**Background**

Builders of small assembly, dispensing and inspection machines need a short, stiff motorised axis that they can bolt down and use. We want to sell them a bare linear stage: they add their own servo, coupling, limit switches and, for an upright axis, a brake. It is a catalogue item at a middle price, 5,000 a year. Cost matters, but not at the expense of running accuracy. The maker is a motion-component firm with general machining, grinding and heat treatment, and the usual suppliers of castings, forgings, profiles, sheet parts, mouldings, rubber, coatings and standard parts.

**Goals**

- Stroke 60 mm; payload 20 kg lying flat.
- 360 N of steady push from a servo rated 0.32 N m at 3,000 rpm.
- Withstand the servo's peak, 1,080 N, acting up to 40 mm above the load face.
- At least 200 mm/s at the servo's rated speed.
- Positioning within 0.05 mm over the stroke; repeatability within 0.01 mm from one side.
- An overrun into either end at 200 mm/s with full payload must not bring metal against metal.
- Dust and fine chips stay out of the running parts. Regreasing needs no dismantling.

**Constraints**

- At most 245 x 70 x 50 mm and 1.8 kg, without motor.
- Machine bed: four M5 cap screws on 100 x 30 mm, put in from above.
- Load: four M5 threads on a 30 mm square.
- Servo: 40 mm frame, in line, spigot 30 h7 x 2.5 mm, shaft 8 x 25 mm, four M4 on a 46 mm circle at 45°. Adapters use four M3 on a 40 mm circle, 30° from level.
- Coupling: one-piece clamping disc type, 19 mm across, 19.5 mm long, 8 mm bores, fitted by the user to the finished stage.
- Optional sensor rail: two M2.5 threads a side, 100 mm apart, 15 mm above the bed. Optional cover: two M3 on top of each end, 40 mm apart.
- Dry indoor use.

---

Heights are from the machine bed; x runs along the screw from the motor end of the rail.

**Getting 360 N out of 0.32 N m**

1. *A ball screw.* A belt would need a pulley radius of 0.32 / 360 = 0.9 mm, so it needs a reducer. A trapezoidal screw needs at least 4 mm lead to reach 200 mm/s at 3,000 rpm. At about 45% efficiency it then pushes 2π x 0.32 x 0.45 / 0.004 = 226 N. Both lose.

2. *12 mm diameter, 5 mm lead.* This gives 250 mm/s at 3,000 rpm. At 95% efficiency, 360 N takes 360 x 0.005 / (2π x 0.95) = 0.302 N m. Seals and bearings add an estimated 0.015, so 0.317 of 0.32 is used. A 10 mm lead would need 0.60 N m.

**One channel as frame and guide**

3. *A steel U-rail with the carriage inside.* Two size 15 profile guides, 34 mm wide each, beside a 24 mm nut take 92 mm; 70 is allowed. Miniature guides would fit, but add a base and two rails to align. I use one C45 channel, 60 x 23 x 160 mm, 44 mm wide inside, with a 6.5 mm floor. One block in it is both carriage and nut.

4. *A low screw and a long block.* The screw lies 23 mm up and the load pads 33, so the peak push has a lever of 40 + 10 mm: 1,080 x 0.050 = 54 N m. One row of 4 mm balls a side, 43 mm apart, runs in gothic grooves. Four-point contact lets each row take load up, down and toward its own wall. I estimate that a 50 mm block bears about 145 N m with lapped grooves, and 80 if the lap is not counted. Half the length has half the balls at half the lever, so about 36 N m, which fails.

5. *Ball returns.* Acetal caps turn the guide balls into drilled holes in the block. In the nut, 2.381 mm balls carry load over 4.7 turns. An acetal deflector at each end lifts them into a return hole under the screw.

6. *The length closes.* Stroke 60, a run-out of 5 at each end, carriage over its seal plates 70.6, and bumpers 11.7 and 7.7 mm proud make 160 mm. Without the run-out, limit switches would have to act inside the stroke and shorten it. Rotor, coupling and screw, an estimated 1e-5 kg m², count as 16 kg beside the payload's 20. From 200 mm/s, 360 N stops them in 0.5 x 36 x 0.2² / 360 = 0.002 m, or 2 mm. That leaves 3 mm, or 15 ms, for switch and drive; from 250 mm/s it is 7 ms. With the carriage at either end, the far pair of bed screws is open from above.

**A coupling that goes in after assembly**

7. *Shaft ends.* The bracket is 59 mm long, so the servo's shaft ends at x = -34. My 8 mm stub starts at -30.5, which leaves 3.5 mm. Between motor wall and stub there are 20 mm for the 19.5 mm coupling, which enters through a top window 32.5 x 40 mm and is clamped through it. At peak torque the stub sees 16 x 960 / (π x 8³) = 9.5 MPa. The motor pilot is 30.4 mm across, so the servo can shift by (30.4 - 30) / 2 = 0.2 mm each way. The user clamps the coupling while the servo's screws are loose, lets it draw the shafts into line, and then tightens them.

8. *Thrust at the motor end only.* An M10 x 1 locknut passes the 8 mm stub, so the journal is 10 mm. It carries a matched pair of 71900 angular contact bearings, 10 x 22 x 6. A steel retainer clamps the outer rings against a shoulder with a 20 mm bore. Its screws give about (4 x 0.35 + 2 x 0.1) / (0.2 x 0.003) = 2,700 N. With peak thrust, the shoulder's 45 mm², from 20 to 21.4 mm across inside the ring's rounded corner, sees 3,780 / 45 = 84 MPa, which 6061-T6 bears (it yields at about 275).

9. *The far end floats.* A 696 bearing has 0.5 mm of room behind it. A screw 30 K warmer than the rail grows 160 x 12e-6 x 30 = 0.06 mm.

10. *Housings centred by the nut.* Two 3 mm dowels an end sit in 3.3 mm housing holes. They carry the housing while the carriage, wound up close, centres the bearing. Then the M4 screws are tightened. Both housings stand 0.5 mm above the bed, so only the rail touches it.

**Overruns, dirt and grease**

11. *Bumpers.* Two urethane bumpers an end, 7 mm across, meet the steel seal plate. Payload, screw and rotor bring 0.5 x 36 x 0.2² = 0.72 J. I estimate 2.6 mm of give under 1,080 N; the nearest screw heads meet after 4.5 mm. The end plate has a recess for the grease nipple.

12. *Seals.* Nitrile wipers follow the screw's groove and the raceways. Side lips wipe the rail's top. All are moulded onto thin steel. A snap-in red cap closes the opening behind the screw's tail.

13. *Grease.* One nipple feeds both guide loops and the screw through channels in the cap. With the carriage at the motor end of its stroke, 64 mm lie free before it.

14. *Cables and hoses.* None: motor and switches are the user's.

**Making 5,000 a year**

- Rail: C45 drop forging, milled, raceways induction hardened, form-ground and lapped. A drawn section of our own would run to only 800 m a year. The last 13 mm at each end stay soft beside the threads; loaded balls run only from 22 to 142 mm.
- Block: 16MnCr5 forging, milled, nut groove chased, carburised, guide grooves ground, all ball grooves lapped.
- Bracket and end plate: 6061-T6 milled from billet and black anodised, with bearing seat and dowel holes in one set-up. Die castings would cost less, but don't anodise to an even black.
- Retainer: C45, milled. Front collar and locknut: C45, turned. Lock pad: brass, turned.
- Caps, deflectors and turn inserts: moulded acetal. Bumpers and red cap: moulded TPU.
- Seal plates and strips: DC01 from progressive dies, with nitrile vulcanised on in the mould.
- Bought: screw shaft ground to class C5 with finished ends, bearings, balls, clip, dowels, screws, nipple.

**Assembly**

1. Gauge the grooves and choose ball grades to suit.
2. Fill caps and deflectors with greased balls. Fit the motor-end deflector, wind in the screw, feed the nut balls, fit the other deflector, and close the motor end of the carriage.
3. Press the dowels into the rail and slide the block in on a shim, its raceways still empty. Drop in the guide balls, add the side seals, and close the tail end.
4. Put the front collar on. Fit the bracket, with bearings, retainer and bumpers already in it.
5. Tighten the locknut by its flats in the window, and lock it with pad and set screw. Centre and tighten the bracket.
6. Fit tail bearing, clip and the end plate with its bumpers; centre, tighten, and push in the red cap.
7. Grease, run in, and measure torque, play and parallelism.

For service, the nipple is reached from above and the end plate comes off with four screws.

**Check against the brief**

- Stroke 60 mm: met, between limit switches set to act at its ends. The 5 mm beyond each end take the 2 mm of stopping from 200 mm/s and 15 ms of delay; a slower switch or drive leaves the rest to the bumpers.
- Payload 20 kg: met; 196 N is small beside an estimated guide rating of 11 kN without the lap. A load whose centre stands high must be checked against the pitching moment.
- 360 N from 0.32 N m: to be tested; 0.317 on paper, a margin of only 1%. If seals and bearings take more than 0.018, the lips must press less.
- 1,080 N at 40 mm: to be tested; 54 N m against an estimated 80 to 145. Gauge the arch on the first article.
- 200 mm/s: met, 250.
- Positioning and repeatability: to be tested. Class C5 allows the screw 0.023 mm in 300 mm, and 30 K adds 60 x 12e-6 x 30 = 0.022 over the stroke; if a warm stage exceeds 0.05, it needs a C3 screw. The nut groove is lapped after hardening, not ground, so some lead error may stay and load its balls unevenly.
- Overrun: to be tested. If the servo holds its peak through a crash, the bumpers may bottom, so the switches must cut it. The buyer has yet to be asked for that condition; without it, the bumpers must be stiffer.
- Dust and chips: to be tested; the 1 mm gaps beside and under the carriage are open at its ends. If chips get in, the end wipers must close them. Regreasing: met, with a slim angled nozzle.
- Size: met, 230.6 x 60 x 43 mm with the red cap, of 245 x 70 x 50. Mass: met, about 1.6 kg by estimate, of 1.8.
- Bed, load, servo, sensor and cover interfaces: met, with M5 on 100 x 30 and 30 x 30 mm, M4 and M3 on 46 and 40 mm circles, M2.5 100 mm apart and 15 up, and M3 40 mm apart.
- Dry indoor use: met; blackened steel and anodised aluminium suit dry air.
- Coupling: it goes in; the offset that remains is to be tested. Bearing seat and motor pilot are bored in two set-ups, so a close pilot could hold the shafts 0.07 mm apart, and a single-disc coupling takes about 0.02. Boring both in one set-up wouldn't do either, since the h7 spigot's tolerance alone can use up half of the 0.02 mm, and the servo's shaft may run out against its spigot. The open pilot's 0.2 mm is more than the 0.07, so the clamped coupling can centre the servo. Where more than 0.02 mm remains, a three-piece jaw or Oldham coupling would take it, but that departs from the brief and needs the buyer's answer.
- Price: not costed; rail, block and screw need quotes before release.

Three trade-offs remain. The screw runs back under load, so an upright axis needs a braked motor. The closed motor wall forces a ball-end driver and a short key on the bracket screws. The housings stand 10 mm above the pads, and the retainer's upper screw heads 0.75 mm. A centred load plate longer than 2 x (42 - 4.5) = 75 mm could therefore strike those heads in an overrun, and needs a riser that lifts it clear of the housings too. This stays open with the buyer: to do without the riser, the pads must rise above 43 mm. The riser's height counts toward the 40 mm at which the peak push may act.

design.py (build123d, millimetres) builds the pieces and their assembly, and ends with product, the parts list, where each made piece names the folder of its shop programs. Its other words: bodies: what moves as one, the first standing still; joins: how the copies of a body hold; joints: a tree, each at 0 in the pose drawn; stops: copies that meet at the end of a range; couples: gears, screws, belts and cables; order: each copy with the way it comes from, and how far; show: about six seconds of the product at work; stands: false if it is held, hung or bolted down; mounted: what a wall, door or bench holds; carries: the load of its use; yearly: how many are made in a year; spec: the ratings, loads, sizes and flows of such a product; lead: screwed in along its way; aside: pushed off its place meanwhile; tools: tool points with their payload. Part 1 of 2:

FILE: design.py
"""Ball screw stage: a 60 x 160 U-rail, one block that is both carriage and nut, a 12 x 5 screw, 60 of stroke."""
import math

from build123d import *


# X runs along the screw, away from the motor. Pairs are (y, z), with heights from the rail's underside.
AXIS_Z = 23
STROKE, RUN_OUT = 60, 5  # the run-out, at each end, is room to stop after a limit switch has acted
CARRIAGE_X = 81
EDGE, LEAD_IN = 0.4, 0.3
DRAFT = 0.6
PITCH = {2.5: 0.45, 3: 0.5, 4: 0.7, 5: 0.8}  # ISO 261 coarse
CLEARANCE = {2.2: 2.7, 2.5: 2.9, 3: 3.4, 4: 4.5, 5: 5.5}  # from M2.5, ISO 273 medium
MOULD_PLAY, CUT_PLAY = 0.1, 0.3  # round a moulded piece; at the edge of a stamped one

# Rail
RAIL_L, RAIL_W, RAIL_H = 160, 60, 23
CHANNEL_W, FLOOR_T, CHANNEL_R = 44, 6.5, 1.5
RAIL_CHAMFER = 2.5
BAND_Z, BAND_DEPTH = (7.5, 18.5), 0.3
RAIL_HOLE_X = (30, 130)
BASE_HOLE_Y, BASE_CBORE_D, BASE_CBORE_DEPTH = 15, 9.5, 4.5  # for ISO 4762 M5
SENSOR_HOLE_Z, SENSOR_THREAD = 15, 3
RAIL_SCREW_Y, RAIL_SCREW_Z, RAIL_THREAD = 26, (4, 16), 10.5
RAIL_SCREWS = [(s * RAIL_SCREW_Y, z) for s in (-1, 1) for z in RAIL_SCREW_Z]
DOWELS = [(s * 19, 3.5) for s in (-1, 1)]  # they hold each housing in place for its screws
DOWEL_D, DOWEL_L, DOWEL_PROUD = 3, 10, 4  # ISO 2338 m6
DOWEL_PRESS = (DOWEL_D - 0.02, DOWEL_L - DOWEL_PROUD)  # reamed size and depth in the rail
DOWEL_SLIP_D = DOWEL_D + 0.3  # drilled in the housings: the play lets the nut centre each bearing
DOWEL_DRILL, CHIP_ROOM = 2.8, 1

# Guide: one loop of balls a side, in gothic grooves
CONFORMITY = 0.53  # arc radius over ball diameter
BALL_PLAY = 0.002  # at each flank; it is set by grading the balls to the gauged grooves
GUIDE_BALL = 4
LOOP_GAP = 0.5  # of a ball, left free in each loop
RACE_Y, RACE_Z = 21.5, 18.5
RACE_EASE, RACE_MOUTH_D = 0.6, 5  # the rail's grooves have broken edges, and a lead-in at each end
RACE_ENTRY = [(0, 0.3), (0.5, 0.05), (2, 0)]  # the block's grooves take up each ball's load gradually: distance from the end, relief
TURN_R, LOOP_SLOPE, GUIDE_WAY_D = 3.75, 30, 4.4
INSERT_R, INSERT_L, INSERT_NIP = 2, 5.4, 0.08  # the cap grips the insert by its ends
SCAR_ROOM_R, SCAR_ROOM_DEPTH = 1.2, 0.55  # a pocket at the upper end of each insert's seat takes the scar of its gate

# Ball screw
SCREW_D, LEAD = 12, 5
SCREW_BALL, PITCH_R = 2.381, 6.3  # 3/32 inch balls
GROOVE_EASE = 0.7
NUT_EASE = 0.3
NUT_BORE, NUT_L, NUT_RELIEF_D, NUT_RELIEF_W = 13, 26, 15.4, 4
PICKUP_ANGLE = 50  # the balls leave the groove so far before its lowest point
NUT_TURNS = 5 - 2 * PICKUP_ANGLE / 360
NUT_RETURN_Z = AXIS_Z - PITCH_R / math.cos(math.radians(PICKUP_ANGLE))
NUT_WAY_D, NUT_MOUTH_R = 2.7, 1  # the return hole's rounded mouth is the inside of the balls' bend
POCKET_X, POCKET_W, POCKET_Z, POCKET_R = 10.5, 16, (9.5, 22), 3  # the deflectors' pockets
PICKUP_X, NUT_TURN_R = NUT_TURNS * LEAD / 2 - POCKET_X, NUT_WAY_D / 2 + NUT_MOUTH_R
DEFLECTOR_T, DEFLECTOR_SCREW, DEFLECTOR_THREAD = 4, (4.5, 13.5), 5
FINGER_R, FINGER_X, FINGER_T, FINGER_ANGLES = 5.7, 1.4, 1, (28, 60)

# Block
BLOCK_L, BLOCK_W, BLOCK_BOTTOM, DECK_Z = 50, 42, 7.5, 32
PAD_Z, PAD_SPAN, PAD_W, PAD_CHAMFER = 33, 40, 10, 0.8
LOAD_PITCH, LOAD_THREAD = 30, 8
FLAG_Z, FLAG_L, FLAG_Y, FLAG_R, FLAG_THREAD = 31, 16, 8, 2, 4
WAIST_Y, WAIST_Z, WAIST_R = 19, (23.5, 30), 0.5

# Return caps and seals
CAP_T, CAP_CHAMFER, CAP_BORE = 8.5, 1.5, 12.6
CAP_SCREWS, CAP_THREAD = [(s * 10.7, 17.5) for s in (-1, 1)], 6.5
SEAL_SCREWS = [(s * y, z) for s in (-1, 1) for y, z in ((17, 25.3), (10.5, 28.7))]
SEAL_PILOT_D, SEAL_SCREW_L = 1.8, 8
BOSS_D, SEAL_BOSS_D, BOSS_PLAY = 5, 4.4, 0.2  # they reach through the wiper, so that no screw clamps rubber
SPIGOT_T, SPIGOT_L, SPIGOT_TAPER = 1.5, 1.5, 8  # centres the cap in the deflector's pocket
SCOOP_R, SCOOP_X = 1.8, 3.3
PORT_OFFSET = 4.5
PORT_THREAD, PORT_D = 6.8, 1.6
GALLERY, LOOP_FEED, SCREW_FEED = (1, 1.8), (0.8, 0.5), (0.5, 0.3)  # width and depth: each of the three feeds meters about a third of the grease
GALLERY_R, FEED_KNEE, SCREW_FEED_ANGLE = 7.7, (13.2, 19.8), 200
CAP_NOTCH = (0.8, 5, 0.3)  # in the top edge, against the block
CAP_FLUTE_Z, CAP_FLUTE = 29.6, (0.6, 1)  # along each side
CAP_FLOOR, CAP_CORE_R = 3, 0.8
CAP_CORES = [(0, 12, 18, 5.4), (-11.1, 23.2, 4.4, 4.4), (11.1, 23.2, 4.4, 4.4), (-15, 10.2, 8.4, 2), (15, 10.2, 8.4, 2),
             (-15.4, 29, 4.6, 2.6), (15.4, 29, 4.6, 2.6), (-7, 29.3, 2, 2), (7, 29.3, 2, 2)]  # y, z, width, height
SLIT_DEPTH, SLIT_PLAY = 2.5, 0.2
SHEET_T, WIPER_T = 0.8, 1
SEAL_PLATE_BORE = 15
STRIP_Z, STRIP_TOP, STRIP_Y, STRIP_BEND_R = 24.2, 29, 25, 0.8
LIP_Y, LIP_BACK_T = (22.5, 26.9), 0.9
LIP_ROOT, LIP_TIP = 0.9, 0.4  # the lips stand free and bend: a side lip presses with about 2 N, a wiper with 1 N
WIPER_LIP_X, WIPER_LIP_T = (0.7, 2.4), 0.9  # its root and tip, and its thickness
WIPER_SQUEEZE, LIP_SQUEEZE = 0.15, 0.2  # the seals are drawn free, so far into what they wipe
WIPER_BEAD_W, WIPER_BEAD_H = 0.8, 0.3  # the plate presses it onto the cap; drawn free
NIPPLE_W, NIPPLE_T, NIPPLE_L, NIPPLE_R = 5.5, 2.5, 8.5, 0.6
NIPPLE_SHANK, NIPPLE_BORE, NIPPLE_CUP_D = 6, 1.2, 1.8
CAP_END = BLOCK_L / 2 + CAP_T
SEAL_T = WIPER_T + SHEET_T
CARRIAGE_END = CAP_END + SEAL_T
STRIP_LEG_L = BLOCK_L + 2 * (SLIT_DEPTH - SLIT_PLAY)
STRIP_LEG_Y, STRIP_END_Y = WAIST_Y + MOULD_PLAY, BLOCK_W / 2 + CUT_PLAY

# Housings
HOUSING_W, HOUSING_BOTTOM, HOUSING_TOP = 59.6, 0.5, 43
COVER_W, COVER_Z, COVER_HOLE_Y, COVER_THREAD = 57.4, 38, 20, 6
BRACKET_L, BRACKET_STEP_L, BRACKET_COVER_X = 59, 15, -9.5
WINDOW_X, WINDOW_W = (-50.5, -18), 40
WINDOW_R = 1.6
ARCH_Z, ARCH_R, FLANGE_T, BRACKET_FLOOR_Z = 33.5, 3.5, 13.5, 9
PILOT_D, PILOT_DEPTH = 30.4, 2.7  # a recess for the 30 h7 x 2.5 spigot of a 40 mm servo, which bolts straight on: the play lets the coupling centre it
MOTOR_SHAFT_HOLE = 8.5  # passes the motor's 8 mm shaft; the user's disc coupling, 19 x 19.5, goes in first, through the top window
MOTOR_SHAFT_L, SHAFT_GAP = 25, 3.5  # the servo's shaft from its flange, and the room between its tip and the screw's
FLOOR_CORNER_R = 3.2
MOTOR_CIRCLES, MOTOR_THREAD = {4: (46, 45), 3: (40, 30)}, 5.5  # thread: (circle, angle from level)
SHOULDER_BORE = 20  # the locknut turns in it
PLATE_T = 11
PLATE_HOLES, PLATE_HOLE_D = [(s * 19, 34.5) for s in (-1, 1)], 6.6
SEAT_D, SEAT_DEPTH = 9, 4
RED_W, RED_Z, RED_CORNER = 21, (4.5, 27.5), 1.6
RED_HOLE_D, RED_HOLE_Z, RED_PROUD = 7, 15.5, 0.6
RED_DEPTH, RED_WALL, RED_FLOOR = 3, 1.3, 1
BEAD, BEAD_CORNER, BEAD_X, BEAD_LEAD_IN = 0.4, 3.5, 0.8, 35  # the red cap's snap bead
BEAD_GROOVE, BEAD_GROOVE_W = BEAD + MOULD_PLAY, BEAD_X + BEAD
NIPPLE_ROOM_D, NIPPLE_ROOM_DEPTH = 7.5, 5.5  # takes the nipple when the bumpers give
RETAINER_FACE, RETAINER_W, RETAINER_H, RETAINER_FLATS, RETAINER_BORE = 3, 43, 28, (22, 2), 16
RETAINER_SCREWS = [(s * y, AXIS_Z + z) for s in (-1, 1) for y, z in ((11.5, 8), (18, 0), (11.5, -8))]
RETAINER_R, RETAINER_THREAD = 1.5, 8
RETAINER_GAP = 0.4  # to the bracket, so that the nose still clamps a pair of bearings that is 0.24 under width
RETAINER_NOSE_D, RETAINER_NOSE_BORE = 21.95, 18  # it bears on the outer ring only
BUMPERS = [(s * 17.5, 11) for s in (-1, 1)]
BUMPER_D, BUMPER_STEM_L, BUMPER_HOLE_D, BUMPER_HOLE_DEPTH = 7, 4, 4, 5
BUMPER_STEM_D, BUMPER_TIP_D, BARB_D, BARB_L = 4.1, 3.6, 4.5, 1.2
BUMPER_ROOM_D, BUMPER_SINK = 9, 4  # the end plate's bumpers stand in recesses, which leaves the other pair room to give
STROKE_START = (RAIL_L + BUMPER_SINK - STROKE) / 2
BUMPER_L = STROKE_START - RUN_OUT - CARRIAGE_END

# Shaft ends and bearings
THRUST_BEARING = (10, 13.6, 22, 6)  # 71900: bore, inner ring, outside, width
TAIL_BEARING = (6, 8.9, 15, 5)  # 696
JOURNAL_D, _, THRUST_D, THRUST_W = THRUST_BEARING
TAIL_D, _, TAIL_BEARING_D, TAIL_W = TAIL_BEARING
THRUST_X = -1  # the pair lies below the bracket's face, and the retainer's nose follows it into the seat
THRUST_DEPTH = 2 * THRUST_W - THRUST_X
COLLAR_D, COLLAR_NOSE_D, COLLAR_NOSE_L, COLLAR_BORE = 14.5, 13, 1, 10.03
FRONT_COLLAR_L, COLLAR_EDGE = 5, 0.3
LOCKNUT_AF, LOCKNUT_D, LOCKNUT_L, LOCKNUT_PITCH = 16, 19, 9.5, 1  # M10 x 1
LOCKNUT_NOSE_L, SET_SCREW_X = 1.5, 7  # from the face that bears on the inner ring; the set screw stands in the window
LOCK_PAD_D, LOCK_PAD_L = 2.4, 1.5
LOCKNUT_X = -THRUST_DEPTH - LOCKNUT_NOSE_L
STUB_D = 8  # h7, for the coupling
STUB_X = (MOTOR_SHAFT_L + SHAFT_GAP - BRACKET_L, -THRUST_DEPTH - LOCKNUT_L)  # set back, so that the servo needs no adapter flange
RELIEF_D, RELIEF_W = 8.6, 2
GROOVE_X = (THRUST_X + FRONT_COLLAR_L, RAIL_L - 0.5)
SCREW_NOSE_D, SCREW_NOSE_L = 9.5, 2  # a cone to below the groove's root leads the screw into balls and wipers
TAIL_X, TAIL_SHOULDER_D, TAIL_END = RAIL_L + 0.5, 8.5, RAIL_L + 7.5
CLIP_GROOVE_D, CLIP_D, CLIP_T, CLIP_GROOVE_W = 4, 9, 0.7, 0.75  # DIN 6799 4
TAIL_SEAT_DEPTH, TAIL_ROOM_D, TAIL_ROOM_DEPTH = 6, 12, 8.5

ABOVE = (Align.CENTER, Align.CENTER, Align.MIN)
BELOW = (Align.CENTER, Align.CENTER, Align.MAX)


def polar(radius, angle, centre=(0, 0)):
    return centre[0] + radius * math.cos(math.radians(angle)), centre[1] + radius * math.sin(math.radians(angle))


RACES = [(s * RACE_Y, RACE_Z) for s in (-1, 1)]
TURN_CENTRE = polar(-TURN_R, LOOP_SLOPE, (RACE_Y, RACE_Z))
GUIDE_RETURN = polar(-TURN_R, LOOP_SLOPE, TURN_CENTRE)
PORT = polar(PORT_OFFSET, LOOP_SLOPE + 90, TURN_CENTRE)
SEAL_PLATE_HOLES = {"seal screws": (SEAL_SCREWS, CLEARANCE[2.2]), "cap screws": (CAP_SCREWS, CLEARANCE[2.5]),
                    "grease port": ([PORT], BOSS_D + 2 * BOSS_PLAY), "opening for the screw": ([(0, AXIS_Z)], SEAL_PLATE_BORE)}
MOTOR_HOLES = {m: [polar(d / 2, a, (0, AXIS_Z)) for a in (angle, 180 - angle, 180 + angle, -angle)] for m, (d, angle) in MOTOR_CIRCLES.items()}
LOAD_HOLES = [(a * LOAD_PITCH / 2, b * LOAD_PITCH / 2) for a, b in ((-1, -1), (1, -1), (1, 1), (-1, 1))]


def across(x):
    """The plane square to the screw at x; its coordinates are y and z."""
    return Plane.YZ.offset(x)


def both_sides(half):
    """A closed outline from its +y half, listed upward."""
    return [*half, *((-y, z) for y, z in reversed(half))]


def drilled_depth(size, thread):
    """The depth of the tap drill's full diameter under a thread of that length."""
    return thread + 2 * PITCH[size]


def blind_hole(d, depth, drill_d, drill_depth, lead_in):
    """A hole down from z = 0: its chamfered mouth, its finished length, then the drill's own length and point."""
    mouth = [(d / 2, -lead_in), (d / 2 + lead_in, 0)] if lead_in else [(d / 2, 0)]
    with BuildPart(mode=Mode.PRIVATE) as hole:
        with BuildSketch(Plane.XZ):
            Polygon((0, 0), (0, -drill_depth - drill_d / 2 * math.tan(math.radians(20))), (drill_d / 2, -drill_depth), (drill_d / 2, -depth),
                    (d / 2, -depth), *mouth, align=None)
        revolve(axis=Axis.Z)
    return hole.part


def tapped_hole(size, thread, lead_in=0):
    return blind_hole(size, thread, size - PITCH[size], drilled_depth(size, thread), lead_in)


def dowel_hole(d, depth, reamed_past=0):
    return blind_hole(d, depth + reamed_past, DOWEL_DRILL, depth + CHIP_ROOM, LEAD_IN)


def dowel_slip_hole():
    return blind_hole(DOWEL_SLIP_D, DOWEL_PROUD, DOWEL_SLIP_D, DOWEL_PROUD + CHIP_ROOM, LEAD_IN)


def funnel(d, steps):
    """The widened mouth of a way d across, down from z = 0. Steps are (depth, relief)."""
    with BuildPart(mode=Mode.PRIVATE) as mouth:
        with BuildSketch(Plane.XZ):
            Polygon((0, 0), (0, -steps[-1][0]), *((d / 2 + relief, -depth) for depth, relief in reversed(steps)), align=None)
        revolve(axis=Axis.Z)
    return mouth.part


def facing(way, points):
    """Places at these points, with z pointing that way."""
    return [Plane(origin=point, z_dir=way).location for point in points]


def gothic_arcs(ball):
    """The radius of a gothic groove's two arcs, and their centres' offset each way from the ball's: contact at 45 degrees."""
    radius = CONFORMITY * ball
    return radius, (radius - ball / 2 - BALL_PLAY) / math.sqrt(2)


def gothic_half_width(ball, depth):
    radius, offset = gothic_arcs(ball)
    return math.sqrt(radius**2 - (depth + offset) ** 2) - offset


def gothic_groove(ball, ease=0):
    """A groove's section round a ball at the origin, its apex on +x. From the depth ease outward its edges open at 45 degrees."""
    foot = gothic_half_width(ball, ease)
    flank = [(ease, foot), (0, foot + ease)] if ease else [(0, foot)]
    with BuildSketch(mode=Mode.PRIVATE) as groove:
        with BuildLine():
            for side in (-1, 1):
                ThreePointArc((gothic_half_width(ball, 0), 0), polar(ball / 2 + BALL_PLAY, side * 45), (ease, side * foot))
            Polyline(*flank, *((x, -y) for x, y in reversed(flank)))
        make_face()
    return groove.face()


def groove_turn(outward, ease):
    """One right-hand turn of a ball groove about the X axis, starting on top at x = 0; outward is 1 in the nut, -1 on the shaft."""
    section = gothic_groove(SCREW_BALL, ease)
    with BuildPart(mode=Mode.PRIVATE) as turn:
        with BuildLine():
            Helix(LEAD, LEAD, PITCH_R)
        with BuildSketch(Plane(origin=(PITCH_R, 0, 0), x_dir=(outward, 0, 0), z_dir=(0, 1, 0))):
            add(section)
        sweep(is_frenet=True)
    return Plane(origin=(0, 0, 0), x_dir=(0, 0, 1), z_dir=(1, 0, 0)).location * turn.part


def turn_plane(side, x=0):
    """At the middle of a guide loop's turn: its x points at the raceway, its y is the turn's axis."""
    return Plane(origin=(x, side * TURN_CENTRE[0], TURN_CENTRE[1]), x_dir=(0, *polar(1, 90 - side * (90 - LOOP_SLOPE))), z_dir=(1, 0, 0))


def carriage_outline():
    """The outline that return caps and end seals share."""
    return both_sides([(BLOCK_W / 2 - CAP_CHAMFER, BLOCK_BOTTOM), (BLOCK_W / 2, BLOCK_BOTTOM + CAP_CHAMFER),
                       (BLOCK_W / 2, DECK_Z - CAP_CHAMFER), (BLOCK_W / 2 - CAP_CHAMFER, DECK_Z)])


def red_cap_outline(grow=0, corner=RED_CORNER):
    half, bottom, centre = RED_W / 2 + grow, RED_Z[0] - grow, RED_Z[1] - RED_W / 2
    with BuildSketch(mode=Mode.PRIVATE) as outline:
        with BuildLine():
            Polyline((-half, centre), (-half, bottom), (half, bottom), (half, centre))
            ThreePointArc((half, centre), (0, centre + half), (-half, centre))
        make_face()
        fillet(outline.vertices().group_by(Axis.Y)[0], corner + grow)
    return outline.sketch


def strip_section(play=0, top=STRIP_TOP):
    """The side seal's steel angle, or the slit that takes it. The slit's play lies only on the sides that the lip doesn't press the angle against."""
    y, z, t = STRIP_LEG_Y, STRIP_Z, SHEET_T
    with BuildSketch(mode=Mode.PRIVATE) as section:
        Polygon((y - play, z - play), (STRIP_Y, z - play), (STRIP_Y, z + t), (y + t, z + t), (y + t + play, top), (y, top), align=None)
        fillet(section.vertices().sort_by_distance((y + t, z + t, 0))[0], STRIP_BEND_R)
        fillet(section.vertices().sort_by_distance((y, z, 0))[0], STRIP_BEND_R + SHEET_T)
    return section.sketch


def pocket_outline(play=0):
    with BuildSketch(mode=Mode.PRIVATE) as outline:
        with Locations((0, sum(POCKET_Z) / 2)):
            RectangleRounded(POCKET_W - 2 * play, POCKET_Z[1] - POCKET_Z[0] - 2 * play, POCKET_R - play)
    return outline.sketch


def pocket_plug(play=0):
    """What fills the deflector's pocket below the screw."""
    outline = pocket_outline(play)
    with BuildSketch(mode=Mode.PRIVATE) as plug:
        add(outline)
        with Locations((0, AXIS_Z)):
            Circle(NUT_BORE / 2, mode=Mode.SUBTRACT)
            Rectangle(POCKET_W, 2 * (AXIS_Z - POCKET_Z[1]) + POCKET_R, mode=Mode.SUBTRACT)
    return plug.sketch


def cap_bosses(play=0):
    """Round the cap's screws and its port, which shares a boss with the seal screw above it."""
    neighbour = min(SEAL_SCREWS, key=lambda screw: math.dist(screw, PORT))
    with BuildSketch(mode=Mode.PRIVATE) as bosses:
        with Locations(*CAP_SCREWS, PORT):
            Circle(BOSS_D / 2 + play)
        with Locations(*[screw for screw in SEAL_SCREWS if screw != neighbour]):
            Circle(SEAL_BOSS_D / 2 + play)
        SlotCenterPoint((Vector(PORT) + Vector(neighbour)) / 2, neighbour, SEAL_BOSS_D + 2 * play)
    return bosses.sketch


def make_rail():
    groove, end_hole, side_hole = gothic_groove(GUIDE_BALL, RACE_EASE), tapped_hole(4, RAIL_THREAD), tapped_hole(2.5, SENSOR_THREAD, LEAD_IN)
    pin_hole = dowel_hole(*DOWEL_PRESS, reamed_past=0.9 * CHIP_ROOM)
    half = RAIL_W / 2
    with BuildPart() as rail:
        with BuildSketch(across(0)) as section:
            Polygon(*both_sides([(half, 0), (half, BAND_Z[0]), (half - BAND_DEPTH, BAND_Z[0]), (half - BAND_DEPTH, BAND_Z[1]), (half, BAND_Z[1]),
                                 (half, RAIL_H - RAIL_CHAMFER), (half - RAIL_CHAMFER, RAIL_H), (CHANNEL_W / 2, RAIL_H), (CHANNEL_W / 2, FLOOR_T)]), align=None)
            fillet(section.vertices().filter_by_position(Axis.Y, FLOOR_T, FLOOR_T), CHANNEL_R)
            with Locations((0, RACE_Z)), PolarLocations(RACE_Y, 2):
                add(groove, mode=Mode.SUBTRACT)
        extrude(amount=RAIL_L)
        with Locations(*[(x, s * BASE_HOLE_Y, FLOOR_T) for x in RAIL_HOLE_X for s in (-1, 1)]):
            CounterBoreHole(CLEARANCE[5] / 2, BASE_CBORE_D / 2, BASE_CBORE_DEPTH)
        for x, way in ((0, -1), (RAIL_L, 1)):
            with Locations(*facing((way, 0, 0), [(x, *p) for p in RAIL_SCREWS])):
                add(end_hole, mode=Mode.SUBTRACT)
            with Locations(*facing((way, 0, 0), [(x, *p) for p in DOWELS])):
                add(pin_hole, mode=Mode.SUBTRACT)
            with Locations(*facing((way, 0, 0), [(x, *p) for p in RACES])):
                Cone(0, RACE_MOUTH_D / 2, RACE_MOUTH_D / 2, align=BELOW, mode=Mode.SUBTRACT)
        for side in (-1, 1):
            with Locations(*facing((0, side, 0), [(x, side * (half - BAND_DEPTH), SENSOR_HOLE_Z) for x in RAIL_HOLE_X])):
                add(side_hole, mode=Mode.SUBTRACT)
    return rail.part


def make_motor_bracket():
    cover_hole, retainer_hole, pin_hole = tapped_hole(3, COVER_THREAD, EDGE), tapped_hole(3, RETAINER_THREAD), dowel_slip_hole()
    motor_holes = {size: tapped_hole(size, MOTOR_THREAD) for size in MOTOR_HOLES}
    window_l = WINDOW_X[1] - WINDOW_X[0]
    with BuildPart() as bracket:
        with Locations((-BRACKET_L / 2, 0, HOUSING_BOTTOM)):
            Box(BRACKET_L, HOUSING_W, HOUSING_TOP - HOUSING_BOTTOM, align=ABOVE)
        # Steps for the optional cover
        with BuildSketch(Plane.XY.offset(COVER_Z)), Locations((0, -COVER_W), (0, COVER_W)):
            RectangleRounded(2 * BRACKET_STEP_L, COVER_W, WINDOW_R)
        extrude(amount=HOUSING_TOP - COVER_Z, mode=Mode.SUBTRACT)
        # Coupling room, side arches and top window
        with BuildSketch(Plane.XZ) as room:
            with Locations((WINDOW_X[0], ARCH_Z)):
                Rectangle(window_l, ARCH_Z - BRACKET_FLOOR_Z, align=(Align.MIN, Align.MAX))
            fillet(room.vertices().group_by(Axis.Y)[-1], ARCH_R)
            fillet(room.vertices().group_by(Axis.Y)[0], WINDOW_R)
        extrude(amount=HOUSING_W, both=True, mode=Mode.SUBTRACT)
        for side in (-1, 1):
            with BuildSketch(Plane.XZ.offset(side * WINDOW_W / 2)), Locations((WINDOW_X[0], ARCH_Z)):
                RectangleRounded(-FLANGE_T - WINDOW_X[0], HOUSING_TOP, ARCH_R, align=(Align.MIN, Align.MAX))
            extrude(amount=side * HOUSING_W, mode=Mode.SUBTRACT)
        for level, corner in ((ARCH_Z - ARCH_R, WINDOW_R), (BRACKET_FLOOR_Z, FLOOR_CORNER_R)):
            with BuildSketch(Plane.XY.offset(level)), Locations((sum(WINDOW_X) / 2, 0)):
                RectangleRounded(window_l, WINDOW_W, corner)
            extrude(amount=HOUSING_TOP, mode=Mode.SUBTRACT)
        sides = bracket.faces().sort_by(Axis.Y)
        corners_and_arches = [edge for face in (sides[0], sides[-1]) for edge in face.edges().filter_by_position(Axis.Z, BRACKET_FLOOR_Z, ARCH_Z + EDGE)]
        chamfer([*bracket.faces().sort_by(Axis.Z)[-1].edges(), *corners_and_arches], EDGE)
        with BuildSketch(across(0)), Locations(*both_sides([(HOUSING_W / 2, COVER_Z)])):
            RegularPolygon(EDGE, 4)
        extrude(amount=WINDOW_R - EDGE - BRACKET_STEP_L, mode=Mode.SUBTRACT)
        # Rail face: bearing seat, retainer threads, dowel, bumper and screw holes
        with Locations(*facing((1, 0, 0), [(0, 0, AXIS_Z)])):
            CounterSinkHole(THRUST_D / 2, THRUST_D / 2 + EDGE, THRUST_DEPTH, 90)
            Hole(SHOULDER_BORE / 2, -WINDOW_X[1] + ARCH_R)
        with Locations(*facing((1, 0, 0), [(0, *p) for p in RETAINER_SCREWS])):
            add(retainer_hole, mode=Mode.SUBTRACT)
        with Locations(*facing((1, 0, 0), [(0, *p) for p in DOWELS])):
            add(pin_hole, mode=Mode.SUBTRACT)
        with Locations(*facing((1, 0, 0), [(0, *p) for p in BUMPERS])):
            Hole(BUMPER_HOLE_D / 2, BUMPER_HOLE_DEPTH)
        with Locations(*facing((1, 0, 0), [(0, *p) for p in RAIL_SCREWS])):
            Hole(CLEARANCE[4] / 2, -WINDOW_X[1])
        # Motor face
        with Locations(*facing((-1, 0, 0), [(-BRACKET_L, 0, AXIS_Z)])):
            CounterBoreHole(MOTOR_SHAFT_HOLE / 2, PILOT_D / 2, PILOT_DEPTH, BRACKET_L / 2)
        chamfer(bracket.faces().sort_by(Axis.X)[0].inner_wires()[0].edges(), EDGE)
        for size, points in MOTOR_HOLES.items():
            with Locations(*facing((-1, 0, 0), [(-BRACKET_L, *p) for p in points])):
                add(motor_holes[size], mode=Mode.SUBTRACT)
        with Locations(*[(BRACKET_COVER_X, s * COVER_HOLE_Y, HOUSING_TOP) for s in (-1, 1)]):
            add(cover_hole, mode=Mode.SUBTRACT)
    return bracket.part


def end_plate_outline():
    return both_sides([(HOUSING_W / 2, HOUSING_BOTTOM), (HOUSING_W / 2, COVER_Z - (HOUSING_W - COVER_W) / 4),
                       (COVER_W / 2, COVER_Z + (HOUSING_W - COVER_W) / 4), (COVER_W / 2, HOUSING_TOP)])


def make_end_plate():
    cap_seat, bead_groove, pin_hole = red_cap_outline(), red_cap_outline(BEAD_GROOVE, BEAD_CORNER), dowel_slip_hole()
    with BuildPart() as plate:
        with BuildSketch(across(0)):
            Polygon(*end_plate_outline(), align=None)
        extrude(amount=PLATE_T)
        chamfer(plate.edges().filter_by(Axis.X, reverse=True), EDGE)
        # Inner face: the floating bearing's seat, room for clip and nipple, dowel and bumper holes
        with Locations(*facing((-1, 0, 0), [(0, 0, AXIS_Z)])):
            CounterSinkHole(TAIL_BEARING_D / 2, TAIL_BEARING_D / 2 + EDGE, TAIL_SEAT_DEPTH, 90)
            Hole(TAIL_ROOM_D / 2, TAIL_ROOM_DEPTH)
        with Locations(*facing((-1, 0, 0), [(0, *PORT)])):
            Hole(NIPPLE_ROOM_D / 2, NIPPLE_ROOM_DEPTH)
        with Locations(*facing((-1, 0, 0), [(0, *p) for p in DOWELS])):
            add(pin_hole, mode=Mode.SUBTRACT)
        with Locations(*facing((-1, 0, 0), [(0, *p) for p in BUMPERS])):
            CounterBoreHole(BUMPER_HOLE_D / 2, BUMPER_ROOM_D / 2, BUMPER_SINK, BUMPER_SINK + BUMPER_HOLE_DEPTH)
        # Outer face: screw seats that break through the sides, the lower ones through the corners
        with BuildSketch(across(PLATE_T)):
            with Locations(*RAIL_SCREWS):
                Circle(SEAT_D / 2)
            with Locations(*[(s * (RAIL_SCREW_Y + SEAT_D / 2), RAIL_SCREW_Z[0] - SEAT_D / 2) for s in (-1, 1)]):
                Rectangle(SEAT_D, SEAT_D)
        extrude(amount=-SEAT_DEPTH, mode=Mode.SUBTRACT)
        extrude(across(PLATE_T) * cap_seat, RED_DEPTH, dir=(-1, 0, 0), mode=Mode.SUBTRACT)
        extrude(across(PLATE_T - RED_DEPTH) * bead_groove, BEAD_GROOVE_W, dir=(1, 0, 0), mode=Mode.SUBTRACT)
        with BuildSketch(across(0)):
            with Locations(*RAIL_SCREWS):
                Circle(CLEARANCE[4] / 2)
        extrude(amount=PLATE_T, mode=Mode.SUBTRACT)
        with Locations(*facing((1, 0, 0), [(PLATE_T, *p) for p in PLATE_HOLES])):
            Hole(PLATE_HOLE_D / 2)
        chamfer([edge for wire in plate.faces().sort_by(Axis.X)[-1].inner_wires() for edge in wire.edges()], EDGE)
        # M3 for the cover, through into the holes below
        with Locations(*[(PLATE_T / 2, s * COVER_HOLE_Y, HOUSING_TOP) for s in (-1, 1)]):
            CounterSinkHole(3 / 2, 3 / 2 + EDGE, HOUSING_TOP - PLATE_HOLES[0][1], 90)
    return plate.part


def make_red_cap():
    outside, bead, inside = red_cap_outline(), red_cap_outline(BEAD, BEAD_CORNER), red_cap_outline(-RED_WALL, BEAD_CORNER)
    height = RED_DEPTH + RED_PROUD
    with BuildPart() as cap:
        extrude(across(BEAD_X) * outside, height - BEAD_X, dir=(1, 0, 0))
        fillet(cap.faces().sort_by(Axis.X)[-1].edges(), RED_PROUD)
        for length, slope in ((-BEAD_X, BEAD_LEAD_IN), (BEAD, 45)):
            with BuildSketch(across(BEAD_X)):
                add(bead)
            extrude(amount=length, taper=slope)
        with BuildSketch(across(0)):
            add(inside)
            with Locations((0, RED_HOLE_Z)):
                Circle(RED_HOLE_D / 2 + RED_WALL, mode=Mode.SUBTRACT)
        extrude(amount=height - RED_WALL, mode=Mode.SUBTRACT)
        with BuildSketch(across(height)), Locations((0, RED_HOLE_Z)):
            Circle(RED_HOLE_D / 2)
        extrude(amount=RED_FLOOR - height, taper=2 * DRAFT, mode=Mode.SUBTRACT)
    return cap.part


def retainer_outline():
    top, side = RETAINER_FLATS
    return both_sides([(w / 2, AXIS_Z + h / 2) for w, h in ((top, -RETAINER_H), (RETAINER_W, -side), (RETAINER_W, side), (top, RETAINER_H))])


def make_bearing_retainer():
    relief = (RETAINER_NOSE_BORE - RETAINER_BORE) / 2
    with BuildPart() as retainer:
        with BuildSketch(across(RETAINER_GAP)) as outline:
            Polygon(*retainer_outline(), align=None)
            fillet(outline.vertices(), RETAINER_R)
        extrude(amount=RETAINER_FACE - RETAINER_GAP)
        with Locations(*facing((1, 0, 0), [(RETAINER_GAP, 0, AXIS_Z)])):
            Cylinder(RETAINER_NOSE_D / 2, RETAINER_GAP - THRUST_X, align=BELOW)
            Hole(RETAINER_BORE / 2)
        chamfer(retainer.faces().sort_by(Axis.X)[-1].edges(), LEAD_IN)
        chamfer(retainer.faces().sort_by(Axis.X)[0].outer_wire().edges(), LEAD_IN)
        chamfer(retainer.faces().sort_by(Axis.X)[0].inner_wires()[0].edges(), relief)
        with Locations(*facing((1, 0, 0), [(RETAINER_FACE, *p) for p in RETAINER_SCREWS])):
            Hole(CLEARANCE[3] / 2)
    return retainer.part


def make_bumper():
    root, crest, crown = BUMPER_STEM_D / 2, BARB_D / 2, BUMPER_D / 2 * math.tan(math.radians(2 * DRAFT))
    barbs = [(k * BARB_L - BUMPER_STEM_L, radius) for k in (2, 1) for radius in (root, crest)]
    with BuildPart() as bumper:
        with BuildSketch():
            Polygon((-BUMPER_STEM_L, 0), (BUMPER_L, 0), (BUMPER_L - crown, BUMPER_D / 2 - EDGE), (BUMPER_L - EDGE, BUMPER_D / 2),
                    (0, BUMPER_D / 2), (0, root), *barbs, (-BUMPER_STEM_L, BUMPER_TIP_D / 2), align=None)
        revolve(axis=Axis.X)
    return bumper.part


def make_front_collar():
    with BuildPart() as collar:
        with BuildSketch() as section:
            Polygon((0, COLLAR_BORE / 2), (FRONT_COLLAR_L, COLLAR_BORE / 2), (FRONT_COLLAR_L, COLLAR_D / 2 - EDGE), (FRONT_COLLAR_L - EDGE, COLLAR_D / 2),
                    (COLLAR_NOSE_L, COLLAR_D / 2), (0, COLLAR_NOSE_D / 2), align=None)
            chamfer(section.vertices().group_by(Axis.Y)[0], COLLAR_EDGE)
        revolve(axis=Axis.X)
    return collar.part


def make_locknut():
    with BuildPart() as nut:
        with BuildSketch(across(LOCKNUT_NOSE_L)):
            Circle(LOCKNUT_D / 2)
        extrude(amount=LOCKNUT_L - LOCKNUT_NOSE_L)
        chamfer(nut.edges().filter_by(GeomType.CIRCLE), EDGE)
        with BuildSketch(across(0)):
            Circle(COLLAR_NOSE_D / 2)
        extrude(amount=LOCKNUT_NOSE_L)
        chamfer(nut.faces().sort_by(Axis.X)[0].edges(), COLLAR_EDGE)
        with BuildSketch(across(0)):
            Rectangle(LOCKNUT_AF, LOCKNUT_AF, rotation=45)
            Circle(JOURNAL_D / 2, mode=Mode.SUBTRACT)  # M10 x 1
        extrude(amount=LOCKNUT_L, mode=Mode.INTERSECT)
        with Locations((SET_SCREW_X, 0, 0)):
            Cylinder(3 / 2, LOCKNUT_D, align=ABOVE, mode=Mode.SUBTRACT)  # M3 for the set screw
    return nut.part


def make_lock_pad():
    with BuildPart() as pad:
        Cylinder(LOCK_PAD_D / 2, LOCK_PAD_L, align=ABOVE)
    return pad.part


def nut_return_mouth():
    with BuildPart(mode=Mode.PRIVATE) as mouth:
        with BuildSketch(Plane.XZ):
            Rectangle(NUT_TURN_R, NUT_MOUTH_R, align=(Align.MIN, Align.MAX))
            with Locations((NUT_TURN_R, -NUT_MOUTH_R)):
                Circle(NUT_MOUTH_R, mode=Mode.SUBTRACT)
        revolve(axis=Axis.Z)
    return mouth.part


def make_block():
    race, entry, turn = gothic_groove(GUIDE_BALL), funnel(GUIDE_BALL, RACE_ENTRY), groove_turn(1, NUT_EASE)
    pocket, return_mouth = pocket_outline(), nut_return_mouth()
    load_hole, flag_hole = tapped_hole(5, LOAD_THREAD, LEAD_IN), tapped_hole(2.5, FLAG_THREAD, LEAD_IN)
    cap_hole, deflector_hole = tapped_hole(2.5, CAP_THREAD), tapped_hole(3, DEFLECTOR_THREAD)
    with BuildPart() as block:
        with BuildSketch(across(0)) as section:
            Polygon(*both_sides([*carriage_outline()[:2], (BLOCK_W / 2, WAIST_Z[0]), (WAIST_Y, WAIST_Z[0]), (WAIST_Y, WAIST_Z[1]), (PAD_SPAN / 2, WAIST_Z[1]),
                                 (PAD_SPAN / 2, PAD_Z), (PAD_SPAN / 2 - PAD_W, PAD_Z), (PAD_SPAN / 2 - PAD_W, DECK_Z)]), align=None)
            fillet(section.vertices().filter_by(lambda corner: math.isclose(abs(corner.X), WAIST_Y)), WAIST_R)
            with Locations((0, RACE_Z)), PolarLocations(RACE_Y, 2):
                add(race, rotation=180, mode=Mode.SUBTRACT)
            with Locations(*both_sides([GUIDE_RETURN])):
                Circle(GUIDE_WAY_D / 2, mode=Mode.SUBTRACT)
            with Locations((0, NUT_RETURN_Z)):
                Circle(NUT_WAY_D / 2, mode=Mode.SUBTRACT)
            with Locations((0, AXIS_Z)):
                Circle(NUT_BORE / 2, mode=Mode.SUBTRACT)
        extrude(amount=BLOCK_L / 2, both=True)
        # Flag seats part the two ledges into four pads
        with BuildSketch(Plane.XY.offset(FLAG_Z)), Locations(*[(0, s * (FLAG_Y + PAD_W)) for s in (-1, 1)]):
            RectangleRounded(FLAG_L, 2 * PAD_W, FLAG_R)
        extrude(amount=PAD_Z - FLAG_Z, mode=Mode.SUBTRACT)
        chamfer(block.edges().group_by(Axis.Z)[-1], LEAD_IN)
        with BuildSketch(across(0)), Locations(*both_sides([(PAD_SPAN / 2, PAD_Z)])):
            RegularPolygon(PAD_CHAMFER, 4)
        extrude(amount=BLOCK_L / 2, both=True, mode=Mode.SUBTRACT)
        with Locations(*[(*p, PAD_Z) for p in LOAD_HOLES]):
            add(load_hole, mode=Mode.SUBTRACT)
        with Locations(*[(0, s * LOAD_PITCH / 2, FLAG_Z) for s in (-1, 1)]):
            add(flag_hole, mode=Mode.SUBTRACT)
        # Each end: run-out for the nut groove, the deflector's pocket, a lead-in to every way, threads for deflector and cap
        for end in (-1, 1):
            with Locations(*facing((end, 0, 0), [(end * NUT_L / 2, 0, AXIS_Z)])):
                Cylinder(NUT_RELIEF_D / 2, NUT_RELIEF_W, align=ABOVE, mode=Mode.SUBTRACT)
            extrude(across(end * POCKET_X) * pocket, BLOCK_L / 2, dir=(end, 0, 0), mode=Mode.SUBTRACT)
            end_face = block.faces().filter_by(Axis.X).sort_by(Axis.X, reverse=end > 0)[0]
            chamfer([edge for wire in end_face.inner_wires() for edge in wire.edges()], LEAD_IN)
            with Locations(*facing((end, 0, 0), [(end * BLOCK_L / 2, *p) for p in RACES])):
                add(entry, mode=Mode.SUBTRACT)
            with Locations(*facing((end, 0, 0), [(end * POCKET_X, 0, NUT_RETURN_Z)])):
                add(return_mouth, mode=Mode.SUBTRACT)
            with Locations(*facing((end, 0, 0), [(end * POCKET_X, end * DEFLECTOR_SCREW[0], DEFLECTOR_SCREW[1])])):
                add(deflector_hole, mode=Mode.SUBTRACT)
            with Locations(*facing((end, 0, 0), [(end * BLOCK_L / 2, *p) for p in CAP_SCREWS])):
                add(cap_hole, mode=Mode.SUBTRACT)
        reach = math.ceil((NUT_L + SCREW_BALL) / 2 / LEAD)
        with Locations(*[(k * LEAD, 0, AXIS_Z) for k in range(-reach, reach)]):
            add(turn, mode=Mode.SUBTRACT, clean=False)
    return block.part


def nut_return_way():
    """The balls' centre line from the end of the helix, along its tangent, and round into the return hole; x from the pocket's floor."""
    pickup, hole = Vector(PICKUP_X, *polar(PITCH_R, 270 - PICKUP_ANGLE, (0, AXIS_Z))), Vector(PICKUP_X - NUT_TURN_R, 0, NUT_RETURN_Z)
    tangent = Vector(0, *polar(1, -PICKUP_ANGLE))
    bend = hole + Vector(NUT_TURN_R, 0, 0) - tangent * NUT_TURN_R
    return Edge.make_line(pickup, bend), Edge.make_tangent_arc(bend, tangent, hole)


def deflector_channel():
    """The balls' way through a deflector, open toward the pocket's floor."""
    straight, bend = nut_return_way()
    entry = Plane(origin=straight @ 0, x_dir=(1, 0, 0), z_dir=straight % 0)
    with BuildPart(mode=Mode.PRIVATE) as channel:
        with BuildSketch(mode=Mode.PRIVATE) as section:
            Circle(NUT_WAY_D / 2)
            Rectangle(NUT_TURN_R, NUT_WAY_D, align=(Align.MAX, Align.CENTER))
        revolve(entry * section.face(), Axis((0, 0, AXIS_Z), (-1, 0, 0)), PICKUP_ANGLE)
        extrude(entry * section.face(), straight.length)
        revolve(entry.offset(straight.length) * section.face(), Axis(bend.arc_center, -entry.y_dir), 90)
    return channel.part


def make_deflector():
    outline, channel = pocket_plug(MOULD_PLAY), deflector_channel()
    first, last = (270 - PICKUP_ANGLE + a for a in FINGER_ANGLES)
    with BuildPart() as deflector:
        with BuildSketch(across(0)):
            add(outline)
        extrude(amount=DEFLECTOR_T, taper=DRAFT)
        # The finger reaches into the shaft's groove and lifts the balls out
        with BuildSketch(Plane(origin=(FINGER_X, 0, AXIS_Z), x_dir=(1, 0, 0), z_dir=(0, *polar(1, first + 90)))), Locations((0, FINGER_R)):
            Rectangle(FINGER_T, 2 * (NUT_BORE / 2 - FINGER_R), align=Align.MIN)
        revolve(axis=Axis((0, 0, AXIS_Z), (1, 0, 0)), revolution_arc=last - first)
        add(channel, mode=Mode.SUBTRACT)
        with Locations(*facing((1, 0, 0), [(0, *DEFLECTOR_SCREW)])):
            Hole(CLEARANCE[3] / 2)
    return deflector.part


def cap_ball_turns():
    """The two pockets in which the guide balls turn, each with the seat of its insert."""
    with BuildPart(mode=Mode.PRIVATE) as turns:
        for side in (-1, 1):
            plane = turn_plane(side)
            with BuildSketch(plane):
                Rectangle(TURN_R, GUIDE_WAY_D, align=(Align.MIN, Align.CENTER))
                Rectangle(INSERT_R + MOULD_PLAY, INSERT_L - INSERT_NIP, align=(Align.MIN, Align.CENTER))
                with Locations((0, side * INSERT_L / 2)):
                    Rectangle(SCAR_ROOM_R, 2 * SCAR_ROOM_DEPTH, align=(Align.MIN, Align.CENTER))
                with Locations((TURN_R, 0)):
                    Circle(GUIDE_WAY_D / 2)
            revolve(axis=Axis(plane.origin, -plane.y_dir), revolution_arc=180)
    return turns.part


def cap_slits():
    """The slits for both side seals, and the notch on top."""
    section = strip_section(SLIT_PLAY, STRIP_TOP + CUT_PLAY)
    with BuildPart(mode=Mode.PRIVATE) as slits:
        extrude(across(0) * section, SLIT_DEPTH, dir=(1, 0, 0))
        mirror(about=Plane.XZ)
        with Locations((0, 0, DECK_Z)):
            Box(*CAP_NOTCH, align=(Align.MIN, Align.CENTER, Align.MAX))
    return slits.part


def cap_grease_ways():
    """A deep gallery leads from the port over the screw. From its ends, narrow feeds run to both return holes and to the screw."""
    ends = [Vector(side * GALLERY_R, AXIS_Z) for side in (1, -1)]
    knees, holes = ([Vector(point) for point in both_sides([place])] for place in (FEED_KNEE, GUIDE_RETURN))
    grooves = {GALLERY: [(Vector(PORT), ends[0])], LOOP_FEED: [*zip(ends, knees), *zip(knees, holes)],
               SCREW_FEED: [(ends[1], Vector(polar(CAP_BORE / 2 - LEAD_IN, SCREW_FEED_ANGLE, (0, AXIS_Z))))]}
    with BuildPart(mode=Mode.PRIVATE) as ways:
        with BuildSketch(across(0)):
            SlotArc(Edge.make_three_point_arc(ends[0], (0, AXIS_Z + GALLERY_R), ends[1]), GALLERY[0])
        extrude(amount=GALLERY[1])
        for (width, depth), runs in grooves.items():
            with BuildSketch(across(0)):
                for start, goal in runs:
                    SlotCenterPoint((start + goal) / 2, goal, width)
            extrude(amount=depth)
    return ways.part

def cap_opening():
    with BuildPart(mode=Mode.PRIVATE) as opening:
        with BuildSketch(across(0)), Locations((0, AXIS_Z)):
            Circle(CAP_BORE / 2)
        extrude(amount=CAP_T, taper=DRAFT)
    return opening.part


def cap_hollows():
    """All that opens on a return cap's inner face."""
    return [cap_ball_turns(), cap_slits(), cap_opening(), cap_grease_ways()]


def make_return_cap(tapped=True):
    hollows, port = cap_hollows(), tapped_hole(3, PORT_THREAD)
    bosses, spigot, spigot_inside = cap_bosses(), pocket_plug(), pocket_outline(SPIGOT_T)
    outer_face = Plane(origin=(CAP_T, 0, 0), x_dir=(0, -1, 0), z_dir=(-1, 0, 0))
    with BuildPart() as cap:
        with BuildSketch(across(0)):
            Polygon(*carriage_outline(), align=None)
            with Locations(*both_sides([(BLOCK_W / 2, CAP_FLUTE_Z)])):
                Rectangle(*CAP_FLUTE, mode=Mode.SUBTRACT)
        extrude(amount=CAP_T, taper=DRAFT)
        # Scoops reach into the rail's raceways
        with BuildSketch(across(SCOOP_X)), Locations(*both_sides([(RACE_Y - SCOOP_R / 2, RACE_Z)])):
            SlotCenterToCenter(SCOOP_R, 2 * SCOOP_R)
        extrude(amount=CAP_T - SCOOP_X, taper=DRAFT)
        # Spigot on the inner face; bosses on the outer, the port's on through the seal plate
        with BuildSketch(across(0)):
            add(spigot)
        extrude(amount=-SPIGOT_L, taper=SPIGOT_TAPER)
        with BuildSketch(across(-SPIGOT_L)):
            add(spigot_inside)
        extrude(amount=SPIGOT_L, taper=2 * DRAFT, mode=Mode.SUBTRACT)
        extrude(across(CAP_T) * bosses, WIPER_T, dir=(1, 0, 0))
        with Locations(*facing((1, 0, 0), [(CAP_T, *PORT)])):
            Cylinder(BOSS_D / 2, SEAL_T, align=ABOVE)
        for hollow in hollows:
            add(hollow, mode=Mode.SUBTRACT)
        # Cored from the side that the end seal covers
        with BuildSketch(outer_face):
            for y, z, width, height in CAP_CORES:
                with Locations((y, z)):
                    RectangleRounded(width, height, CAP_CORE_R)
            with Locations(PORT):
                Circle(PORT_D)
        extrude(amount=CAP_T - CAP_FLOOR, taper=DRAFT, mode=Mode.SUBTRACT)
        with BuildSketch(outer_face.offset(-SEAL_T)):
            with Locations(*CAP_SCREWS):
                Circle(CLEARANCE[2.5] / 2 + MOULD_PLAY)
            with Locations(*SEAL_SCREWS):
                Circle(SEAL_PILOT_D / 2)
            with Locations((-PORT[0], PORT[1])):
                Circle(PORT_D / 2)
        extrude(amount=CAP_T + SEAL_T, taper=DRAFT, mode=Mode.SUBTRACT)
        if tapped:
            with Locations(*facing((1, 0, 0), [(CAP_T + SEAL_T, *PORT)])):
                add(port, mode=Mode.SUBTRACT)
    return cap.part


def make_turn_insert():
    with BuildPart() as insert:
        with BuildSketch():
            Rectangle(INSERT_R, INSERT_L, align=(Align.MIN, Align.CENTER))
            with Locations((TURN_R, 0)):
                Circle(GUIDE_WAY_D / 2, mode=Mode.SUBTRACT)
        revolve(axis=-Axis.Y, revolution_arc=180)
    return insert.part


def make_end_seal_plate():
    with BuildPart() as plate:
        with BuildSketch(across(WIPER_T)):
            Polygon(*carriage_outline(), align=None)
            for points, diameter in SEAL_PLATE_HOLES.values():
                with Locations(*points):
                    Circle(diameter / 2, mode=Mode.SUBTRACT)
        extrude(amount=SHEET_T)
    return plate.part


def wiper_opening(grow=0):
    """It narrows to the screw's section: one cone for the crest, and one set off it, which leaves a tongue in the groove."""
    depth, lip = WIPER_LIP_X[1], SCREW_D / 2 - WIPER_SQUEEZE + grow
    groove_depth = (SCREW_D + SCREW_BALL) / 2 - PITCH_R
    off_groove = polar(-groove_depth, 90 + 360 * (CAP_END + WIPER_LIP_X[1]) / LEAD, (0, AXIS_Z))
    with BuildPart(mode=Mode.PRIVATE) as opening:
        with Locations(*facing((1, 0, 0), [(0, 0, AXIS_Z)])):
            Cone(CAP_BORE / 2 + grow, lip, depth, align=ABOVE)
        with Locations(*facing((1, 0, 0), [(0, *off_groove)])):
            Cone(CAP_BORE / 2 + groove_depth + MOULD_PLAY + grow, lip, depth, align=ABOVE, mode=Mode.INTERSECT)
    return opening.part


def wiper_relief():
    """The ring of air behind the lip, into which it bends."""
    lip = wiper_opening(WIPER_LIP_T)
    with BuildPart(mode=Mode.PRIVATE) as relief:
        with Locations(*facing((1, 0, 0), [(WIPER_LIP_X[0], 0, AXIS_Z)])):
            Cylinder(SEAL_PLATE_BORE / 2, WIPER_LIP_X[1] - WIPER_LIP_X[0], align=ABOVE)
        add(lip, mode=Mode.SUBTRACT)
    return relief.part


def make_end_seal_wiper():
    holes, opening, relief = cap_bosses(BOSS_PLAY), wiper_opening(), wiper_relief()
    with BuildPart() as wiper:
        with BuildSketch(across(0)):
            Polygon(*carriage_outline(), align=None)
            with Locations((0, RACE_Z)):
                SlotCenterToCenter(2 * RACE_Y, GUIDE_BALL + 2 * WIPER_SQUEEZE)
            add(holes, mode=Mode.SUBTRACT)
        extrude(amount=WIPER_T)
        with BuildSketch(across(0)), Locations((0, AXIS_Z)):
            Circle(SEAL_PLATE_BORE / 2 + WIPER_BEAD_W)
            Circle(SEAL_PLATE_BORE / 2, mode=Mode.SUBTRACT)
        extrude(amount=-WIPER_BEAD_H)
        # The lip stands free in the plate's bore
        with Locations(*facing((1, 0, 0), [(0, 0, AXIS_Z)])):
            Cylinder(SEAL_PLATE_BORE / 2, WIPER_LIP_X[1], align=ABOVE)
        add(opening, mode=Mode.SUBTRACT)
        add(relief, mode=Mode.SUBTRACT)
    return wiper.part


def make_side_seal_strip():
    section = strip_section()
    with BuildPart() as strip:
        extrude(across(0) * section, CARRIAGE_END, both=True)
        # The upright leg ends in the caps' slits; the flat runs on past them
        with Locations(*[(s * (STRIP_LEG_L / 2 + CAP_T), 0, STRIP_TOP) for s in (-1, 1)]):
            Box(2 * CAP_T, 2 * STRIP_END_Y, STRIP_TOP, mode=Mode.SUBTRACT)
    return strip.part


def make_side_seal_lip():
    (inner, outer), edge = LIP_Y, STRIP_Y + LIP_BACK_T
    back_z, top_z, tip_z = STRIP_Z - LIP_BACK_T, STRIP_Z + SHEET_T, RAIL_H - LIP_SQUEEZE
    root_z = back_z - (back_z - tip_z) * LIP_BACK_T / (outer - STRIP_Y)
    with BuildPart() as lip:
        with BuildSketch(across(0)):
            Polygon((inner, STRIP_Z), (inner, back_z), (STRIP_Y, back_z), (outer, tip_z), (outer, tip_z + LIP_TIP), (edge, root_z + LIP_ROOT),
                    (edge, top_z), (STRIP_Y, top_z), (STRIP_Y, STRIP_Z), align=None)
        extrude(amount=CARRIAGE_END, both=True)
    return lip.part


# Bought parts
SOCKET_HEADS = {2.5: (4.5, 2.5, 2), 3: (5.5, 3, 2.5), 4: (7, 4, 3)}  # ISO 4762: head, its height, key
LOW_HEAD, BUTTON_HEAD = (5.5, 2, 2), (5.7, 1.65, 2)  # M3, DIN 7984 and ISO 7380


def make_screw_shaft():
    turn = groove_turn(-1, GROOVE_EASE)
    stub, journal, crest, tail, clip_x = STUB_D / 2, JOURNAL_D / 2, SCREW_D / 2, TAIL_D / 2, TAIL_X + TAIL_W
    with BuildPart() as shaft:
        with BuildSketch():
            Polygon((STUB_X[0], 0), (TAIL_END, 0), (TAIL_END, tail - EDGE), (TAIL_END - EDGE, tail),
                    (clip_x + CLIP_GROOVE_W, tail), (clip_x + CLIP_GROOVE_W, CLIP_GROOVE_D / 2), (clip_x, CLIP_GROOVE_D / 2), (clip_x, tail),
                    (TAIL_X, tail), (TAIL_X, TAIL_SHOULDER_D / 2), (GROOVE_X[1], TAIL_SHOULDER_D / 2), (GROOVE_X[1], SCREW_NOSE_D / 2),
                    (GROOVE_X[1] - SCREW_NOSE_L, crest), (GROOVE_X[0], crest), (GROOVE_X[0], journal),
                    (LOCKNUT_X + RELIEF_W, journal), (LOCKNUT_X + RELIEF_W, RELIEF_D / 2), (LOCKNUT_X, RELIEF_D / 2), (LOCKNUT_X, journal),
                    (STUB_X[1] + journal - RELIEF_D / 2, journal), (STUB_X[1], RELIEF_D / 2), (STUB_X[1], stub),
                    (STUB_X[0] + EDGE, stub), (STUB_X[0], stub - EDGE), align=None)
        revolve(axis=Axis.X)
        with Locations(*[(CARRIAGE_X % LEAD + k * LEAD, 0, 0) for k in range(RAIL_L // LEAD + 1)]):
            add(turn, mode=Mode.SUBTRACT, clean=False)
    return shaft.part


def make_socket_screw(size, length, head=None):
    across_head, height, key = head or SOCKET_HEADS[size]
    with BuildPart() as screw:
        Cylinder(across_head / 2, height, align=ABOVE)
        Cylinder(size / 2, length, align=BELOW)
        if head == BUTTON_HEAD:
            fillet(screw.edges().group_by(Axis.Z)[-1], 0.95 * height)
        else:
            chamfer(screw.edges().group_by(Axis.Z)[-1], 0.1 * size)
        chamfer(screw.edges().group_by(Axis.Z)[0], 0.12 * size)
        with BuildSketch(Plane.XY.offset(height)):
            RegularPolygon(key / 2, 6, major_radius=False)
        extrude(amount=-0.55 * height, mode=Mode.SUBTRACT)
    return screw.part


def make_dowel():
    with BuildPart() as dowel:
        Cylinder(DOWEL_D / 2, DOWEL_L, align=ABOVE)
        chamfer(dowel.edges().filter_by(GeomType.CIRCLE), LEAD_IN)
    return dowel.part


def make_set_screw(length):
    with BuildPart() as screw:  # ISO 4026 M3
        Cylinder(3 / 2, length, align=BELOW)
        chamfer(screw.edges().group_by(Axis.Z)[0], 0.36)
        with BuildSketch():
            RegularPolygon(1.5 / 2, 6, major_radius=False)
        extrude(amount=-1.2, mode=Mode.SUBTRACT)
    return screw.part


def make_seal_screw():
    with BuildPart() as screw:  # pan head, thread-forming, 2.2 across
        with BuildSketch(Plane.XZ):
            with BuildLine():
                Polyline((1.4, 1.8), (0, 1.8), (0, -SEAL_SCREW_L), (0.2, -SEAL_SCREW_L), (1.1, 1.8 - SEAL_SCREW_L), (1.1, 0), (2.1, 0), (2.1, 1))
                TangentArc((2.1, 1), (1.4, 1.8), tangent=(0, 1))
            make_face()
        revolve(axis=Axis.Z)
        with Locations((0, 0, 1.8)):
            Box(2.2, 0.5, 1, align=BELOW, mode=Mode.SUBTRACT)
            Box(0.5, 2.2, 1, align=BELOW, mode=Mode.SUBTRACT)
    return screw.part


def make_grease_nipple():
    with BuildPart() as nipple:
        Box(NIPPLE_T, NIPPLE_W, NIPPLE_L, align=ABOVE)
        fillet(nipple.edges().filter_by(Axis.X).group_by(Axis.Z)[-1], NIPPLE_R)
        Cylinder(3 / 2, NIPPLE_SHANK, align=BELOW)  # M3
        with Locations((0, 0, NIPPLE_L)):
            CounterSinkHole(NIPPLE_BORE / 2, NIPPLE_CUP_D / 2, counter_sink_angle=90)
    return nipple.part


def make_bearing_ring(bore, outside, width):
    with BuildPart() as ring:
        with BuildSketch():
            Circle(outside / 2)
            Circle(bore / 2, mode=Mode.SUBTRACT)
        extrude(amount=width)
        chamfer(ring.edges().filter_by(GeomType.CIRCLE), 0.2)
    return ring.part


def make_bearing(bore, inner, outside, width):
    return make_bearing_ring(bore, inner, width), make_bearing_ring(inner + 0.1, outside, width)


def make_clip():
    with BuildPart() as clip:
        with BuildSketch():
            Circle(CLIP_D / 2)
            Circle(CLIP_GROOVE_D / 2, mode=Mode.SUBTRACT)
            Rectangle(CLIP_D, 0.84 * CLIP_GROOVE_D, align=(Align.MIN, Align.CENTER), mode=Mode.SUBTRACT)
        extrude(amount=CLIP_T)
    return clip.part


def make_ball(diameter):
    with BuildPart() as ball:
        Sphere(diameter / 2)
    return ball.part


def fill_loop(ball, stretches):
    """Ball centres round a closed way, each with the name of its stretch. A stretch: name, edge, whether it runs forward, its bend radius."""
    rooms = [edge.length / (2 * radius * math.asin(ball / 2 / radius) if radius else ball) for _, edge, _, radius in stretches]
    count = int(sum(rooms) - LOOP_GAP)
    balls = []
    for k in range(count):
        run = (k + 0.5) * sum(rooms) / count
        for (name, edge, forward, _), room in zip(stretches, rooms):
            if run <= room:
                balls.append((name, edge @ (run / room if forward else 1 - run / room)))
                break
            run -= room
    return balls


def guide_loop(side):
    half = BLOCK_L / 2
    race, apex, hole = ((side * y, z) for y, z in ((RACE_Y, RACE_Z), TURN_CENTRE, GUIDE_RETURN))
    turn = lambda end: Edge.make_three_point_arc((end * half, *race), (end * (half + TURN_R), *apex), (end * half, *hole))
    return fill_loop(GUIDE_BALL, [("loaded", Edge.make_line((-half, *race), (half, *race)), True, None), ("tail turn", turn(1), True, TURN_R),
                                  ("return", Edge.make_line((half, *hole), (-half, *hole)), True, None), ("motor turn", turn(-1), False, TURN_R)])
